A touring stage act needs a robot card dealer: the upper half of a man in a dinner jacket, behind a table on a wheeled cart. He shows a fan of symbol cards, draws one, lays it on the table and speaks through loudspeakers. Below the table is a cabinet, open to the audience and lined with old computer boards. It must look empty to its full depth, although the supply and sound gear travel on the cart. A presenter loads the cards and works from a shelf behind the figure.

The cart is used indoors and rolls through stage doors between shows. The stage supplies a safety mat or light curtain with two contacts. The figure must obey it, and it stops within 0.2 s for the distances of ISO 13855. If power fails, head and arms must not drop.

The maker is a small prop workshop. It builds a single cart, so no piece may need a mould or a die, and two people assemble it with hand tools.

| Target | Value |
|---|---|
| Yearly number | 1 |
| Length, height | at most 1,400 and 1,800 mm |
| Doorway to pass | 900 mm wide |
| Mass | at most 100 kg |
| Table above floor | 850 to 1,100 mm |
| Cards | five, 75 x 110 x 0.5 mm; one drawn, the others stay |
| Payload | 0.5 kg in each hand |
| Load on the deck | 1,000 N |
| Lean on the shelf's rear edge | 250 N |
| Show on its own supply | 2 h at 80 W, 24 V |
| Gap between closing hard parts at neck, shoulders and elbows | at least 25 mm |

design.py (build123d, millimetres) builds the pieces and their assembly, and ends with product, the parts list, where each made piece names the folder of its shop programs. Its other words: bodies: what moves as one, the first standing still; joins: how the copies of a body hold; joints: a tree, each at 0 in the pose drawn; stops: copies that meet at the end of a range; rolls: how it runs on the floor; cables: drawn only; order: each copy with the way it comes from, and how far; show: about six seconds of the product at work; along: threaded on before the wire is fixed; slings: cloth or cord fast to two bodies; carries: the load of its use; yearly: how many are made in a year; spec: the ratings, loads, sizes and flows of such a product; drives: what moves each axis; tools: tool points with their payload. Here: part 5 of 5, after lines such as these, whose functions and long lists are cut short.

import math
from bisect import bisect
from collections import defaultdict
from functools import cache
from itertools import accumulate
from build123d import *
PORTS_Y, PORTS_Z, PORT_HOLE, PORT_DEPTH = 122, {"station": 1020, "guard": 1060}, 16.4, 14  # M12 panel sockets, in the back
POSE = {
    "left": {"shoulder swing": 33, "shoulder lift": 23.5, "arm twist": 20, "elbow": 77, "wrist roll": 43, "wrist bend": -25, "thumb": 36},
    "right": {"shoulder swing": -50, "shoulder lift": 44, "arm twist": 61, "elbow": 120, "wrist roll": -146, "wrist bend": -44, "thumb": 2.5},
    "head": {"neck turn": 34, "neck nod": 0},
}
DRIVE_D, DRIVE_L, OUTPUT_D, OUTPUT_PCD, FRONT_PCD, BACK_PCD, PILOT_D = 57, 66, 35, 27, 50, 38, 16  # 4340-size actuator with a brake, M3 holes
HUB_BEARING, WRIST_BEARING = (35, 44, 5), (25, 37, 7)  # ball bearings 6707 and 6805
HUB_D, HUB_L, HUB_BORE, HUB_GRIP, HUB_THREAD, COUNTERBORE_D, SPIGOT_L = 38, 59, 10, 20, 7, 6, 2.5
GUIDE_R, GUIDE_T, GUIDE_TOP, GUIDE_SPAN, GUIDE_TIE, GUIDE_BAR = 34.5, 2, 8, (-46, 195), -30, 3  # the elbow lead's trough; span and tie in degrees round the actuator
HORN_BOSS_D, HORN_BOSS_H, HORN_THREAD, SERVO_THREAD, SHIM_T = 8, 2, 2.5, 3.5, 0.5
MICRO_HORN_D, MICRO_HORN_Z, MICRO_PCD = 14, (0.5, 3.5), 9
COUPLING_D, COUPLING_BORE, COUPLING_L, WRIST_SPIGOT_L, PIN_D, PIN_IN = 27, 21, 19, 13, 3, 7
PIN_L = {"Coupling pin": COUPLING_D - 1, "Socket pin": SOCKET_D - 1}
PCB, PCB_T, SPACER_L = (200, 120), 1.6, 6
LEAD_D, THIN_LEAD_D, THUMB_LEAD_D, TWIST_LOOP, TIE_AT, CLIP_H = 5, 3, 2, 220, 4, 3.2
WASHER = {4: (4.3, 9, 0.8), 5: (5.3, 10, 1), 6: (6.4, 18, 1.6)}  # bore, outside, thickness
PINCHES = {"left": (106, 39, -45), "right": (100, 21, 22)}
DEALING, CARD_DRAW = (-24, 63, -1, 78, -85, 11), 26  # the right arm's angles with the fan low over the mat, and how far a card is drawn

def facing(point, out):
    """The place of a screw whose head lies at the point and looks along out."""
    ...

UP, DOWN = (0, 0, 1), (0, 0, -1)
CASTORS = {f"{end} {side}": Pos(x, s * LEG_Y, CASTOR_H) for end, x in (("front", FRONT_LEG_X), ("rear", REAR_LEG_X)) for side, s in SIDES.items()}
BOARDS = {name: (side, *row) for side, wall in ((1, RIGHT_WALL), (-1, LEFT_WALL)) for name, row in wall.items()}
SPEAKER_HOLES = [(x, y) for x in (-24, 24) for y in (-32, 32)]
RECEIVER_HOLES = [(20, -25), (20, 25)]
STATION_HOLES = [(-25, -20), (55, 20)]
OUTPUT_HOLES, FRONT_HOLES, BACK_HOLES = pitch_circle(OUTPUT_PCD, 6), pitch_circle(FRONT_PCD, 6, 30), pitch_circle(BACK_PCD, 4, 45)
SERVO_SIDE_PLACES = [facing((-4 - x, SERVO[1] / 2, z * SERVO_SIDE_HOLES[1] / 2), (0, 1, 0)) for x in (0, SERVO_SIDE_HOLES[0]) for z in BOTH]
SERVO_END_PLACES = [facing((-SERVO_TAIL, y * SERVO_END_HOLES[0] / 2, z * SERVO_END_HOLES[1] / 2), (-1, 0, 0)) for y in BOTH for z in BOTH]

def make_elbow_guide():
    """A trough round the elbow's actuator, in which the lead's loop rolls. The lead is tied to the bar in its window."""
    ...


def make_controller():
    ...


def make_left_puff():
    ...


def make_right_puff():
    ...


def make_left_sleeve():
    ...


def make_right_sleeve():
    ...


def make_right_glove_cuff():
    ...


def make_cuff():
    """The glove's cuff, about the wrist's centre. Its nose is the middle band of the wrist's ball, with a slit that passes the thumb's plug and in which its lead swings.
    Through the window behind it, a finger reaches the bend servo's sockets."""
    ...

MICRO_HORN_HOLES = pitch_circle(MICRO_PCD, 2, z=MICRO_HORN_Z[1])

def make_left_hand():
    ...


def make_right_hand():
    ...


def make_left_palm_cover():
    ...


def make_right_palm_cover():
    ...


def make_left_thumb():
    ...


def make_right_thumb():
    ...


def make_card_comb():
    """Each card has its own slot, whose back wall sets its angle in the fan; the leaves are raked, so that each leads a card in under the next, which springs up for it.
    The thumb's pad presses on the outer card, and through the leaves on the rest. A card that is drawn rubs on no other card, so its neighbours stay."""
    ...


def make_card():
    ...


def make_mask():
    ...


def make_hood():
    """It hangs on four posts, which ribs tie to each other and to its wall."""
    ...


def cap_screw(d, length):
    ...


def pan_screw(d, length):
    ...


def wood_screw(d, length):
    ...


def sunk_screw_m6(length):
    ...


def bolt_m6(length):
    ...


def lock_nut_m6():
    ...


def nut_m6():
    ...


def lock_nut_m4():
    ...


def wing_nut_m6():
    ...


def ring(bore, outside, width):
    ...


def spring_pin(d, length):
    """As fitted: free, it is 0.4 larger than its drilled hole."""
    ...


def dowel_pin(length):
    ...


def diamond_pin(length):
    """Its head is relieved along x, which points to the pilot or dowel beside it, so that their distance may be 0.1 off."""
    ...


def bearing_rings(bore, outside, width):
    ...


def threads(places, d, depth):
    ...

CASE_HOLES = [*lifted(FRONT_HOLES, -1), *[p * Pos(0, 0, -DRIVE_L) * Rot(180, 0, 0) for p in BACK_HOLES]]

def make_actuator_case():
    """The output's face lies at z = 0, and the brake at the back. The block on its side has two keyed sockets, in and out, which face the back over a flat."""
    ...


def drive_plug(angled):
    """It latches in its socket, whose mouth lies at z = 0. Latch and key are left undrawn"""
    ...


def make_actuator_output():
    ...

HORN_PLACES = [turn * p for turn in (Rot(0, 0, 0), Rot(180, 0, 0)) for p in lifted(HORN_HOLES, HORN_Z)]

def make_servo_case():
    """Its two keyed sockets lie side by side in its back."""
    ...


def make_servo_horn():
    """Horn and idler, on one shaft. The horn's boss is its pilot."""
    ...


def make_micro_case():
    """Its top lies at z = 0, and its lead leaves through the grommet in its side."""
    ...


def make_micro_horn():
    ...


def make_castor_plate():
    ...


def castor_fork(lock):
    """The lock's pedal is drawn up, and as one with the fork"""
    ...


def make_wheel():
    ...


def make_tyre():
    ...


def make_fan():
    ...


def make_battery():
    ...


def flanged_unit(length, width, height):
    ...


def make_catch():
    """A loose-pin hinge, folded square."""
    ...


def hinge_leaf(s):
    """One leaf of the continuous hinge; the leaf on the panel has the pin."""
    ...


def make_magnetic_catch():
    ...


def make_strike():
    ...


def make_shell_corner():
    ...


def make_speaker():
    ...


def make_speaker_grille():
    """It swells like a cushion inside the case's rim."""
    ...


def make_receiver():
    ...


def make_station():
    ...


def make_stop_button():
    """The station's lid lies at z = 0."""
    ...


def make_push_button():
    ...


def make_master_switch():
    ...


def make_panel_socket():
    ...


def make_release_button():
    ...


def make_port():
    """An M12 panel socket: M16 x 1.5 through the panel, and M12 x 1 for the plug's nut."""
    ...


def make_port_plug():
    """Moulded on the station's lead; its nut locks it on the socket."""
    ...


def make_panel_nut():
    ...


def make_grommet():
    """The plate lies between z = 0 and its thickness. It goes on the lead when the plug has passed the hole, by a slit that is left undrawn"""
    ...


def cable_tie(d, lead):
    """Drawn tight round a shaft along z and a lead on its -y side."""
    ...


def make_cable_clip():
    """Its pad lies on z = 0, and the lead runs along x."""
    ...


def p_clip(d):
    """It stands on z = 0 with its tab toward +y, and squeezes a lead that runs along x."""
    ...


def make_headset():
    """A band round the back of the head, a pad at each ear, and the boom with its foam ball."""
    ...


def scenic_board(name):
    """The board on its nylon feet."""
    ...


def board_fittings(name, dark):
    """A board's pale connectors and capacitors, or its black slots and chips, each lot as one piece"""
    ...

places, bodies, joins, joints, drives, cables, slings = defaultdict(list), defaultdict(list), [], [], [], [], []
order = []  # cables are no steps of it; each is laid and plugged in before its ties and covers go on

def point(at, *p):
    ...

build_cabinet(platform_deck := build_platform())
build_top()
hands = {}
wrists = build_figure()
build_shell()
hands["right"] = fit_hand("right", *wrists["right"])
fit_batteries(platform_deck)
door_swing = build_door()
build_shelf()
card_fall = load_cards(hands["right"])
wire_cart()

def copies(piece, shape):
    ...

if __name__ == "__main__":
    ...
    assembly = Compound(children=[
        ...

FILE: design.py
        *copies("Right glove cuff", make_right_glove_cuff()),  # Right glove cuff
        *copies("Left puff", make_left_puff()),  # Left puff
        *copies("Right puff", make_right_puff()),  # Right puff
        *copies("Left sleeve", make_left_sleeve()),  # Left sleeve
        *copies("Right sleeve", make_right_sleeve()),  # Right sleeve
        *copies("Cuff", make_cuff()),  # Cuff
        *copies("Elbow guide", make_elbow_guide()),  # Elbow guide
        *copies("Card comb", make_card_comb()),  # Card comb
        *copies("Left hand", make_left_hand()),  # Left hand
        *copies("Right hand", make_right_hand()),  # Right hand
        *copies("Left thumb", make_left_thumb()),  # Left thumb
        *copies("Right thumb", make_right_thumb()),  # Right thumb
        *copies("Left palm cover", make_left_palm_cover()),  # Left palm cover
        *copies("Right palm cover", make_right_palm_cover()),  # Right palm cover
        *copies("Mask", make_mask()),  # Mask
        *copies("Hood", make_hood()),  # Hood
        *copies("Controller", make_controller()),  # Controller
        *copies("Castor plate", make_castor_plate()),  # Castor plate
        *copies("Castor fork", castor_fork(lock=False)),  # Castor fork
        *copies("Locking castor fork", castor_fork(lock=True)),  # Locking castor fork
        *copies("Castor wheel", make_wheel()),  # Castor wheel
        *copies("Castor tyre", make_tyre()),  # Castor tyre
        *copies("Fan", make_fan()),  # Fan
        *copies("Battery", make_battery()),  # Battery
        *copies("Battery fuse", flanged_unit(28, 64, 24)),  # Battery fuse
        *copies("Amplifier", flanged_unit(110, 64, 32)),  # Amplifier
        *copies("Remote receiver", flanged_unit(80, 64, 32)),  # Remote receiver
        *copies("Loose-pin hinge", make_catch()),  # Loose-pin hinge
        *copies("Door hinge", hinge_leaf(1)),  # Door hinge
        *copies("Door hinge leaf", hinge_leaf(-1)),  # Door hinge leaf
        *copies("Magnetic catch", make_magnetic_catch()),  # Magnetic catch
        *copies("Strike plate", make_strike()),  # Strike plate
        *copies("Shell corner", make_shell_corner()),  # Shell corner
        *copies("Loudspeaker", make_speaker()),  # Loudspeaker
        *copies("Loudspeaker grille", make_speaker_grille()),  # Loudspeaker grille
        *copies("Receiver", make_receiver()),  # Receiver
        *copies("Control station", make_station()),  # Control station
        *copies("Reset button", make_push_button()),  # Reset button
        *copies("Cue button", make_push_button()),  # Cue button
        *copies("Stop button", make_stop_button()),  # Stop button
        *copies("Master switch", make_master_switch()),  # Master switch
        *copies("Panel nut", make_panel_nut()),  # Panel nut
        *copies("Brake release button", make_release_button()),  # Brake release button
        *copies("Station socket", make_port()),  # Station socket
        *copies("Guard socket", make_port()),  # Guard socket
        *copies("Socket nut", ring(16, 22, 4)),  # Socket nut
        *copies("Station plug", make_port_plug()),  # Station plug
        *copies("Headset", make_headset()),  # Headset
        *copies("Actuator", make_actuator_case()),  # Actuator
        *copies("Actuator output", make_actuator_output()),  # Actuator output
        *copies("Angled plug", drive_plug(angled=True)),  # Angled plug
        *copies("Straight plug", drive_plug(angled=False)),  # Straight plug
        *copies("Servo", make_servo_case()),  # Servo
        *copies("Servo horn", make_servo_horn()),  # Servo horn
        *copies("Thumb servo", make_micro_case()),  # Thumb servo
        *copies("Thumb servo horn", make_micro_horn()),  # Thumb servo horn
        *copies("Hub bearing inner ring", bearing_rings(*HUB_BEARING)[0]),  # Hub bearing inner ring
        *copies("Hub bearing", bearing_rings(*HUB_BEARING)[1]),  # Hub bearing
        *copies("Wrist bearing inner ring", bearing_rings(*WRIST_BEARING)[0]),  # Wrist bearing inner ring
        *copies("Wrist bearing", bearing_rings(*WRIST_BEARING)[1]),  # Wrist bearing
        *copies("Coupling pin", spring_pin(PIN_D, PIN_L["Coupling pin"])),  # Coupling pin
        *copies("Socket pin", spring_pin(PIN_D, PIN_L["Socket pin"])),  # Socket pin
        *copies("Dowel 3x8", dowel_pin(8)),  # Dowel 3x8
        *copies("Dowel 3x10", dowel_pin(10)),  # Dowel 3x10
        *copies("Diamond pin 3x8", diamond_pin(8)),  # Diamond pin 3x8
        *copies("Diamond pin 3x10", diamond_pin(10)),  # Diamond pin 3x10
        *copies("Card", make_card()),  # Card
        *copies("Charging socket", make_panel_socket()),  # Charging socket
        *copies("Service socket", make_panel_socket()),  # Service socket
        *copies("Hub tie", cable_tie(HUB_D, LEAD_D)),  # Hub tie
        *copies("Wrist tie", cable_tie(WRIST_BEARING[0] + 3, THIN_LEAD_D)),  # Wrist tie
        *copies("Actuator tie", cable_tie(DRIVE_D, LEAD_D)),  # Actuator tie
        *copies("Guide tie", cable_tie(GUIDE_BAR, THIN_LEAD_D)),  # Guide tie
        *copies("P-clip 3", p_clip(THIN_LEAD_D)),  # P-clip 3
        *copies("P-clip 5", p_clip(LEAD_D)),  # P-clip 5
        *copies("Cable clip", make_cable_clip()),  # Cable clip
        *copies("Spacer", ring(3.2, 7, SPACER_L)),  # Spacer
        *copies("Top bolt", sunk_screw_m6(30)),  # Top bolt
        *copies("Grommet", make_grommet()),  # Grommet
        *copies("Nut M6", nut_m6()),  # Nut M6
        *copies("Lock nut M4", lock_nut_m4()),  # Lock nut M4
        *copies("Lock nut M6", lock_nut_m6()),  # Lock nut M6
        *copies("Washer M4", ring(*WASHER[4])),  # Washer M4
        *copies("Washer M5", ring(*WASHER[5])),  # Washer M5
        *copies("Washer M6", ring(*WASHER[6])),  # Washer M6
        *copies("Wing nut", wing_nut_m6()),  # Wing nut
        *copies("Video card", scenic_board("Video card")),  # Video card
        *copies("Video card connectors", board_fittings("Video card", dark=False)),  # Video card connectors
        *copies("Video card chips", board_fittings("Video card", dark=True)),  # Video card chips
        *copies("Pentium board", scenic_board("Pentium board")),  # Pentium board
        *copies("Pentium board connectors", board_fittings("Pentium board", dark=False)),  # Pentium board connectors
        *copies("Pentium board chips", board_fittings("Pentium board", dark=True)),  # Pentium board chips
        *copies("486 board", scenic_board("486 board")),  # 486 board
        *copies("486 board connectors", board_fittings("486 board", dark=False)),  # 486 board connectors
        *copies("486 board chips", board_fittings("486 board", dark=True)),  # 486 board chips
        *copies("Network card", scenic_board("Network card")),  # Network card
        *copies("Network card connectors", board_fittings("Network card", dark=False)),  # Network card connectors
        *copies("Network card chips", board_fittings("Network card", dark=True)),  # Network card chips
        *copies("386 board", scenic_board("386 board")),  # 386 board
        *copies("386 board connectors", board_fittings("386 board", dark=False)),  # 386 board connectors
        *copies("386 board chips", board_fittings("386 board", dark=True)),  # 386 board chips
        *copies("AT board", scenic_board("AT board")),  # AT board
        *copies("AT board connectors", board_fittings("AT board", dark=False)),  # AT board connectors
        *copies("AT board chips", board_fittings("AT board", dark=True)),  # AT board chips
        *copies("Sound card", scenic_board("Sound card")),  # Sound card
        *copies("Sound card connectors", board_fittings("Sound card", dark=False)),  # Sound card connectors
        *copies("Sound card chips", board_fittings("Sound card", dark=True)),  # Sound card chips
        *copies("Socket 7 board", scenic_board("Socket 7 board")),  # Socket 7 board
        *copies("Socket 7 board connectors", board_fittings("Socket 7 board", dark=False)),  # Socket 7 board connectors
        *copies("Socket 7 board chips", board_fittings("Socket 7 board", dark=True)),  # Socket 7 board chips
        *copies("Server board", scenic_board("Server board")),  # Server board
        *copies("Server board connectors", board_fittings("Server board", dark=False)),  # Server board connectors
        *copies("Server board chips", board_fittings("Server board", dark=True)),  # Server board chips
        *copies("Disk card", scenic_board("Disk card")),  # Disk card
        *copies("Disk card connectors", board_fittings("Disk card", dark=False)),  # Disk card connectors
        *copies("Disk card chips", board_fittings("Disk card", dark=True)),  # Disk card chips
        *copies("VESA board", scenic_board("VESA board")),  # VESA board
        *copies("VESA board connectors", board_fittings("VESA board", dark=False)),  # VESA board connectors
        *copies("VESA board chips", board_fittings("VESA board", dark=True)),  # VESA board chips
        *copies("ATX board", scenic_board("ATX board")),  # ATX board
        *copies("ATX board connectors", board_fittings("ATX board", dark=False)),  # ATX board connectors
        *copies("ATX board chips", board_fittings("ATX board", dark=True)),  # ATX board chips
        *copies("Bolt M6x30", bolt_m6(30)),  # Bolt M6x30
        *copies("Bolt M6x35", bolt_m6(35)),  # Bolt M6x35
        *copies("Bolt M6x45", bolt_m6(45)),  # Bolt M6x45
        *copies("Bolt M6x50", bolt_m6(50)),  # Bolt M6x50
        *copies("Bolt M6x140", bolt_m6(140)),  # Bolt M6x140
        *copies("Cap screw M2x5", cap_screw(2, 5)),  # Cap screw M2x5
        *copies("Cap screw M2.5x6", cap_screw(2.5, 6)),  # Cap screw M2.5x6
        *copies("Cap screw M2.5x12", cap_screw(2.5, 12)),  # Cap screw M2.5x12
        *copies("Cap screw M3x8", cap_screw(3, 8)),  # Cap screw M3x8
        *copies("Cap screw M3x10", cap_screw(3, 10)),  # Cap screw M3x10
        *copies("Cap screw M3x12", cap_screw(3, 12)),  # Cap screw M3x12
        *copies("Cap screw M3x25", cap_screw(3, 25)),  # Cap screw M3x25
        *copies("Cap screw M3x30", cap_screw(3, 30)),  # Cap screw M3x30
        *copies("Cap screw M4x16", cap_screw(4, 16)),  # Cap screw M4x16
        *copies("Cap screw M4x20", cap_screw(4, 20)),  # Cap screw M4x20
        *copies("Cap screw M5x25", cap_screw(5, 25)),  # Cap screw M5x25
        *copies("Cap screw M6x20", cap_screw(6, 20)),  # Cap screw M6x20
        *copies("Pan screw 2.2x13", pan_screw(2.2, 13)),  # Pan screw 2.2x13
        *copies("Pan screw 2.9x13", pan_screw(2.9, 13)),  # Pan screw 2.9x13
        *copies("Pan screw 2.9x16", pan_screw(2.9, 16)),  # Pan screw 2.9x16
        *copies("Pan screw 3.5x9.5", pan_screw(3.5, 9.5)),  # Pan screw 3.5x9.5
        *copies("Pan screw 3.5x13", pan_screw(3.5, 13)),  # Pan screw 3.5x13
        *copies("Pan screw 3.5x19", pan_screw(3.5, 19)),  # Pan screw 3.5x19
        *copies("Pan screw 3.5x38", pan_screw(3.5, 38)),  # Pan screw 3.5x38
        *copies("Pan screw 6.3x25", pan_screw(6.3, 25)),  # Pan screw 6.3x25
        *copies("Wood screw 4x28", wood_screw(4, 28)),  # Wood screw 4x28
        *copies("Wood screw 4x30", wood_screw(4, 30)),  # Wood screw 4x30
        *copies("Wood screw 4x35", wood_screw(4, 35)),  # Wood screw 4x35
        *copies("Wood screw 4x45", wood_screw(4, 45)),  # Wood screw 4x45
        *copies("Wood screw 5x40", wood_screw(5, 40)),  # Wood screw 5x40
    ])

BLACK, GREY, DARK, WHITE, BRIGHT = "#141518 paint", "#8c8c8e paint", "#6c6c6c paint", "#eeeef0 plastic", "aluminium"
SECTION, SHEET, BAR, BILLET, PRINTED = "aluminium 6063-T6", "aluminium 5052-H32", "aluminium 6061-T6", "aluminium 7075-T6", "resin"
CASTOR = "swivel castor, 100 mm wheel with blue polyurethane tyre, double ball race, 150 kg, plate 105 x 80"
ACTUATOR = "servo actuator 24 V, brushless motor with 0.4 N m power-off brake with a release input, 40:1 planetary gear, 9 N m rated, 27 N m peak, crossed-roller bearing, two encoders, RS-485 Modbus driver with in and out sockets and their latching plugs (4340 size)"
BUS_SERVO = "bus servo 24 V, brushless, 353:1, 0.88 N m rated, 4.4 N m stall, absolute encoder, RS-485 Modbus with in and out sockets (X430-size case, with idler)"
MICRO_SERVO = "micro bus servo 24 V, 15 mm case, 300:1 steel gears, 0.3 N m rated, 1.1 N m stall, torque control, absolute encoder, RS-485 Modbus, with lead and plug"
CONTROLS = "control station with three 22 mm buttons: emergency stop (two normally closed contacts, turn to release), cue and reset"


def made(material, finish, *names):
    return {name: {"folder": name.lower().replace(" ", "_"), "material": material, "finish": finish} for name in names}


def bought(name, finish, material, grams, **more):
    return {"bought": name, "finish": finish, "material": material, "grams": grams, **more}


def salvaged(name):
    _, x0, x1, z0, z1, mask = BOARDS[name][:6]
    unit, grams = f"salvaged {name}, scenery, on nylon feet", round((x1 - x0) * (z1 - z0) * 0.003)
    return {name: bought(unit, mask + " plastic", "FR4", grams), name + " connectors": bought(unit, "#ddd9c4 plastic", "PBT-GF30", grams // 3), name + " chips": bought(unit, "#17181c plastic", "PBT-GF30", grams // 2)}


def toward(**limbs):
    """A move of the show. Each limb's angles are counted, and listed, as in POSE; those left off stay."""
    return {name if side == "head" else f"{side} {name}": angle - now for side, angles in limbs.items() for (name, now), angle in zip(POSE[side].items(), angles)}


def panel_thread(male, z0, z1, d=22, pitch=1):
    return [{"male": male, "d": d, "pitch": pitch, "from": [0, 0, z0], "to": [0, 0, z1]}]


product = {
    "name": "Card dealer torso robot on cart",
    "yearly": 1,
    "pieces": {
        **made("plywood", BLACK, "Left side", "Right side", "Front wall", "Rear wall", "Floor", "Rib", "Deck", "Hatch", "Chamber floor", "Mirror backing", "Lower brace", "Upper brace", "Top", "Shelf", "Shell back", "Battery bar", "Skin"),
        **made("plywood", GREY, "Left panel", "Right panel", "Back panel", "Door"),
        **made("plywood", DARK, "Left cheek", "Right cheek"),
        **made("pine", BLACK, "Front leg", "Rear leg", "Side batten", "Cross batten"),
        **made("pine", "silver paint", "Centre strip"),
        **made(SECTION, BRIGHT, "Side edging", "End edging", "Corner edging", "Side strip", "End strip", "Hatch strip", "Front post", "Rear post", "Sill", "Diagonal", "Top side edging", "Top end edging", "Cleat", "Shelf upright", "Shelf strut"),
        **made(SECTION, BLACK, "Rail"),
        **made(SHEET, BRIGHT, "Frame upright", "Bridge", "Tray", "Head bracket"),
        **made(BAR, BRIGHT, "Bearing housing", "Hub", "Neck hub", "Arm hub", "Roll coupling", "Wrist tube", "Wrist socket"),
        **made(BILLET, BRIGHT, "Cradle", "Shoulder bone", "Upper arm bone", "Forearm bone"),
        **made("acrylic", "chrome", "Mirror"),  # cut from mirror sheet, not plated
        **made("acrylic", "#c9998a plastic", "Heart", "Small heart"),
        **made("acrylic", "#a81c22 plastic", "Red block"),
        **made("acrylic", "#5fae9c plastic", "Green tag"),
        **made("foam", "black foam", "Battery pad"),
        **made("foam", "white foam", "Thumb pad", "Hub ring", "Arm ring", "Shoulder ring", "Wrist ring", "Neck ring"),
        **made("felt", "#24356b felt", "Mat"),
        **made("ABS", "#f0efec plastic", "Shirt", "Horn shim"),
        **made("felt", "#111111 felt", "Bow tie", "Neck facing"),
        **made("felt", "#b3151c felt", "Pocket flash"),
        **made(PRINTED, WHITE, "Cuff", "Card comb", "Left hand", "Right hand", "Left thumb", "Right thumb", "Left palm cover", "Right palm cover", "Mask", "Hood"),
        **made("PETG", WHITE, "Elbow guide"),
        **made("FR4", "#1c6b3a plastic", "Controller"),
        **{f"{side} {part}": bought(f"padded tubular stretch knit, {width} mm flat and 3 mm thick, cut to length and hemmed", "#f1f0f2 fabric", "fabric", 60) for side in ("Left", "Right") for part, width in (("puff", 200), ("sleeve", 130))},
        **{f"{side} glove cuff": bought("tubular stretch knit, 80 mm flat and 1 mm thick, cut to length and hemmed", "#f1f0f2 fabric", "fabric", 5) for side in ("Left", "Right")},
        "Collar": bought("padded tubular stretch knit, 130 mm flat and 3 mm thick, cut to length and hemmed", "#f1f0f2 fabric", "fabric", 15),
        "Castor plate": bought(CASTOR, "zinc steel", "steel", 230),
        "Castor fork": bought(CASTOR, "zinc steel", "steel", 300),
        "Locking castor fork": bought(CASTOR, "zinc steel", "steel", 400),
        "Castor wheel": bought(CASTOR, "black plastic", "PA6", 170),
        "Castor tyre": bought(CASTOR, "#4f74b8 rubber", "rubber", 150),
        "Fan": bought("fan 120 x 25, 24 V 2 W", "black plastic", "PBT-GF30", 150),
        "Battery": bought("lithium iron phosphate battery 12.8 V 10 Ah, case 151 x 65 x 94, for use in series, with a protection circuit for 20 A and peaks of 40 A", "#2a2c30 plastic", "ABS", 1300),
        "Battery fuse": bought("two-way fuse box, with a 40 A maxi blade fuse and a 5 A blade fuse", "black plastic", "PA6", 60),
        "Amplifier": bought("audio amplifier 2 x 15 W, 24 V", "black paint", "aluminium", 220),
        "Loose-pin hinge": bought("loose-pin hinge 76 x 48", "zinc steel", "steel", 55),
        "Door hinge": bought("continuous hinge 44 x 480", "zinc steel", "steel", 140),
        "Door hinge leaf": bought("continuous hinge 44 x 480", "zinc steel", "steel", 120),
        "Magnetic catch": bought("magnetic door catch 40 N", "black plastic", "ABS", 20),
        "Strike plate": bought("strike plate for a magnetic catch", "zinc steel", "steel", 8),
        "Shell corner": bought("case corner guard 38 x 38", "black plastic", "PA6", 8),
        "Loudspeaker": bought("loudspeaker 15 W 8 ohm, with grille", "#151518 plastic", "ABS", 620, threads=threads([facing((x, y, 0), DOWN) for x, y in SPEAKER_HOLES], 5, 10)),
        "Loudspeaker grille": bought("loudspeaker 15 W 8 ohm, with grille", "#2b2b30 paint", "steel", 60),
        "Receiver": bought("radio microphone receiver", "#1c1e22 plastic", "ABS", 180, threads=threads([facing((x, y, 0), DOWN) for x, y in RECEIVER_HOLES], 4, 9)),
        "Remote receiver": bought("radio remote control 24 V, two stop relays and two function relays, sold with its belt transmitter", "black plastic", "ABS", 150),
        "Control station": bought(CONTROLS, "#1c1e22 plastic", "ABS", 210, threads=threads([facing((x, y, 0), DOWN) for x, y in STATION_HOLES], 4, 9)),
        "Stop button": bought(CONTROLS, "red plastic", "PA6", 50),
        "Cue button": bought(CONTROLS, "#1f8a3c plastic", "PA6", 25),
        "Reset button": bought(CONTROLS, "#1f4fa8 plastic", "PA6", 25),
        "Service socket": bought("data socket 22 mm, for CAN", "black plastic", "PA6", 15, threads=panel_thread(True, 0, -20)),
        "Master switch": bought("master switch 22 mm, battery isolator 24 V 50 A", "black plastic", "PA6", 70, threads=panel_thread(True, 0, -20)),
        "Charging socket": bought("charging socket 22 mm, two-pole, 24 V 15 A, with shrouded contacts", "black plastic", "PA6", 20, threads=panel_thread(True, 0, -20)),
        "Panel nut": bought("panel nut M22x1", "black plastic", "PA6", 3, threads=panel_thread(False, 0, 6)),
        "Brake release button": bought("push button 22 mm, momentary, with a guard ring, one contact 24 V 3 A", "#e0b818 plastic", "PA6", 20, threads=panel_thread(True, 0, -20)),
        **{f"{name.capitalize()} socket": bought(f"M12 panel socket, eight poles, {code}-coded, with leads", "nickel", "brass", 18, threads=panel_thread(True, 0, -PORT_DEPTH, 16, 1.5) + panel_thread(True, 3, 13, 12) * (name == "station")) for name, code in zip(PORTS_Z, "AY")},
        "Socket nut": bought("panel nut M16x1.5", "nickel", "brass", 5, threads=panel_thread(False, 0, 4, 16, 1.5)),
        "Station plug": bought("M12 plug, eight poles, A-coded, moulded on its lead", "black plastic", "PA6", 15, threads=panel_thread(False, 5, 13, 12)),
        "Headset": bought("headset microphone with spring band clip", "#111111 plastic", "PA6", 40),
        "Actuator": bought(ACTUATOR, "#202226 paint", "aluminium", 390, threads=threads(CASE_HOLES, 3, 6.5)),
        "Actuator output": bought(ACTUATOR, "steel", "steel", 55, threads=threads(OUTPUT_HOLES, 3, 6.5)),
        **{name: bought(ACTUATOR, "black plastic", "PA6", 2) for name in ("Angled plug", "Straight plug")},
        "Servo": bought(BUS_SERVO, "#202226 plastic", "aluminium", 90, threads=threads([*SERVO_SIDE_PLACES, *SERVO_END_PLACES], 2.5, SERVO_THREAD)),
        "Servo horn": bought(BUS_SERVO, "aluminium", "aluminium", 12, threads=threads(HORN_PLACES, 2, HORN_THREAD)),
        "Thumb servo": bought(MICRO_SERVO, "#202226 paint", "aluminium", 28),
        "Thumb servo horn": bought(MICRO_SERVO, "aluminium", "aluminium", 2, threads=threads(MICRO_HORN_HOLES, 2, MICRO_HORN_Z[1] - MICRO_HORN_Z[0])),
        "Hub bearing": bought("ball bearing 6707-2RS, 35 x 44 x 5", "steel", "bearing steel 100Cr6", 10),
        "Hub bearing inner ring": bought("ball bearing 6707-2RS, 35 x 44 x 5", "steel", "bearing steel 100Cr6", 5),
        "Wrist bearing": {"bought": "BEARING 6805"},
        "Wrist bearing inner ring": {"bought": "BEARING 6805"},
        **{name: bought(f"slotted spring pin {PIN_D} x {length}, to ISO 8752", "blackened steel", "spring steel", 1) for name, length in PIN_L.items()},
        "Grommet": bought("slit push-in rubber grommet, 9 mm bore, for an 18 mm hole in 5 mm plate", "black rubber", "rubber", 2),
        "Hub tie": bought("cable tie 200 x 3.6", "black plastic", "PA6", 0.7, flexible=True),
        "Wrist tie": bought("cable tie 140 x 3.6", "black plastic", "PA6", 0.5, flexible=True),
        "Actuator tie": bought("cable tie 250 x 3.6", "black plastic", "PA6", 0.9, flexible=True),
        "Guide tie": bought("cable tie 140 x 3.6", "black plastic", "PA6", 0.5, flexible=True),
        **{f"P-clip {d}": bought(f"P-clip for a {d} mm lead", "black plastic", "PA6", 0.4) for d in (THIN_LEAD_D, LEAD_D)},
        "Cable clip": bought("self-adhesive cable clip for a 3 mm lead", "black plastic", "PA6", 0.5),
        "Card": bought("symbol card 75 x 110", "#fafafa card", "card", 3, prop=True),
        "Spacer": bought("nylon spacer 3.2 x 7 x 6", "white plastic", "PA6", 0.2),
        "Top bolt": {"bought": "ISO10642 M6x30", "finish": "blackened steel"},
        "Nut M6": {"bought": "ISO4032 M6"},
        "Lock nut M4": {"bought": "ISO10511 M4"},
        "Lock nut M6": {"bought": "ISO7040 M6"},
        "Washer M4": {"bought": "ISO7089 M4"},
        "Washer M5": {"bought": "ISO7089 M5"},
        "Washer M6": bought("large washer 6.4 x 18 x 1.6, to ISO 7093", "zinc steel", "steel", 2.8),
        "Wing nut": {"bought": "DIN315 M6"},
        **{name: piece for board in BOARDS for name, piece in salvaged(board).items()},
        **{name: {"bought": "ISO4762 " + name.split()[-1]} for name in places if name.startswith("Cap screw")},
        **{name: {"bought": "ISO2338 " + name.split()[-1]} for name in places if name.startswith("Dowel")},
        **{name: bought(f"diamond locating pin {name.split()[-1]}, hardened, with a round shank to press in", "steel", "bearing steel 100Cr6", 0.5) for name in places if name.startswith("Diamond pin")},
        **{name: {"bought": "ISO4017 " + name.split()[-1]} for name in places if name.startswith("Bolt")},
        **{name: {"bought": "TAPPING " + name.split()[-1]} for name in places if name.startswith("Pan screw")},
        **{name: {"bought": "WOOD " + name.split()[-1], "finish": "blackened steel"} for name in places if name.startswith("Wood screw")},
    },
    "bodies": dict(bodies),
    "joins": joins,
    "joints": joints,
    "stops": [{"joint": "rear door", "at": 0, "between": ["Strike plate-1", "Magnetic catch-1"]}, {"joint": "rear door", "at": door_swing, "between": ["Door-1", "Shelf strut-2"]}],
    "slings": slings,
    "drives": drives,
    "tools": [{"on": f"{side.capitalize()} hand-1", "at": point(at, *PINCHES[side]), "payload_kg": 0.5} for side, at in hands.items()],
    "rolls": {"along": [1, 0, 0], "wheels": [[f"{name} wheel", f"Castor tyre-{k}"] for k, name in enumerate(CASTORS, 1)]},
    "carries": [{"on": ["Deck-1"], "newtons": 1000}],
    "cables": cables,
    "order": order,
    "show": [
        {"move": {"roll": 200, **toward(left=(33, 8), head=(10, 0))}, "seconds": 0.6},  # wheeled back to its mark, it lifts its hand off the table's edge
        {"move": toward(left=(15, 10, 10, 70, 80, -30, 45), right=(-12, 30, 70, 90, -140, -10), head=(-35, -12)), "seconds": 0.8},  # holds the cards up and shows them
        {"move": toward(left=(25, 50, 2, 88, 168, -27, 20), right=DEALING, head=(0, 22)), "seconds": 1.4},  # brings its hands together over the mat
        {"move": toward(left=(25.2, 62.1, 0.5, 83.3, 168.1, -20.3)), "seconds": 0.4},
        {"move": toward(left=(25.2, 62.1, 0.5, 83.3, 168.1, -20.3, 0.6), right=(*DEALING, 2.8)), "seconds": 0.3},  # takes the outer card by its corner, and eases the other thumb
        {"move": {**toward(left=(25.2, 58.4, 1.4, 82.5, 168.1, -24.9)), "deal.slide": CARD_DRAW}, "seconds": 0.4},  # draws it
        {"move": {**toward(left=(25, 52, 1.5, 88, 168, -24, 20), right=(*DEALING, 2.5)), "deal.turn": 4}, "seconds": 0.2},  # and lets it go
        {"move": {**toward(left=(25, 47, 2, 88, 168, -27)), "deal.turn": card_fall}, "seconds": 0.2},  # it lies on the mat's middle
        {"move": toward(left=(20, 30, -30, 45, 60, 10, 40), head=(35, -8)), "seconds": 1.6},  # and the figure turns to the audience
    ],
    "spec": {"grams": 74000, "volts": 24, "watts": 80, "run_hours": 2},
}
product["pieces"]["Mask"]["inside"] = "black paint"  # so that the eyes look dark
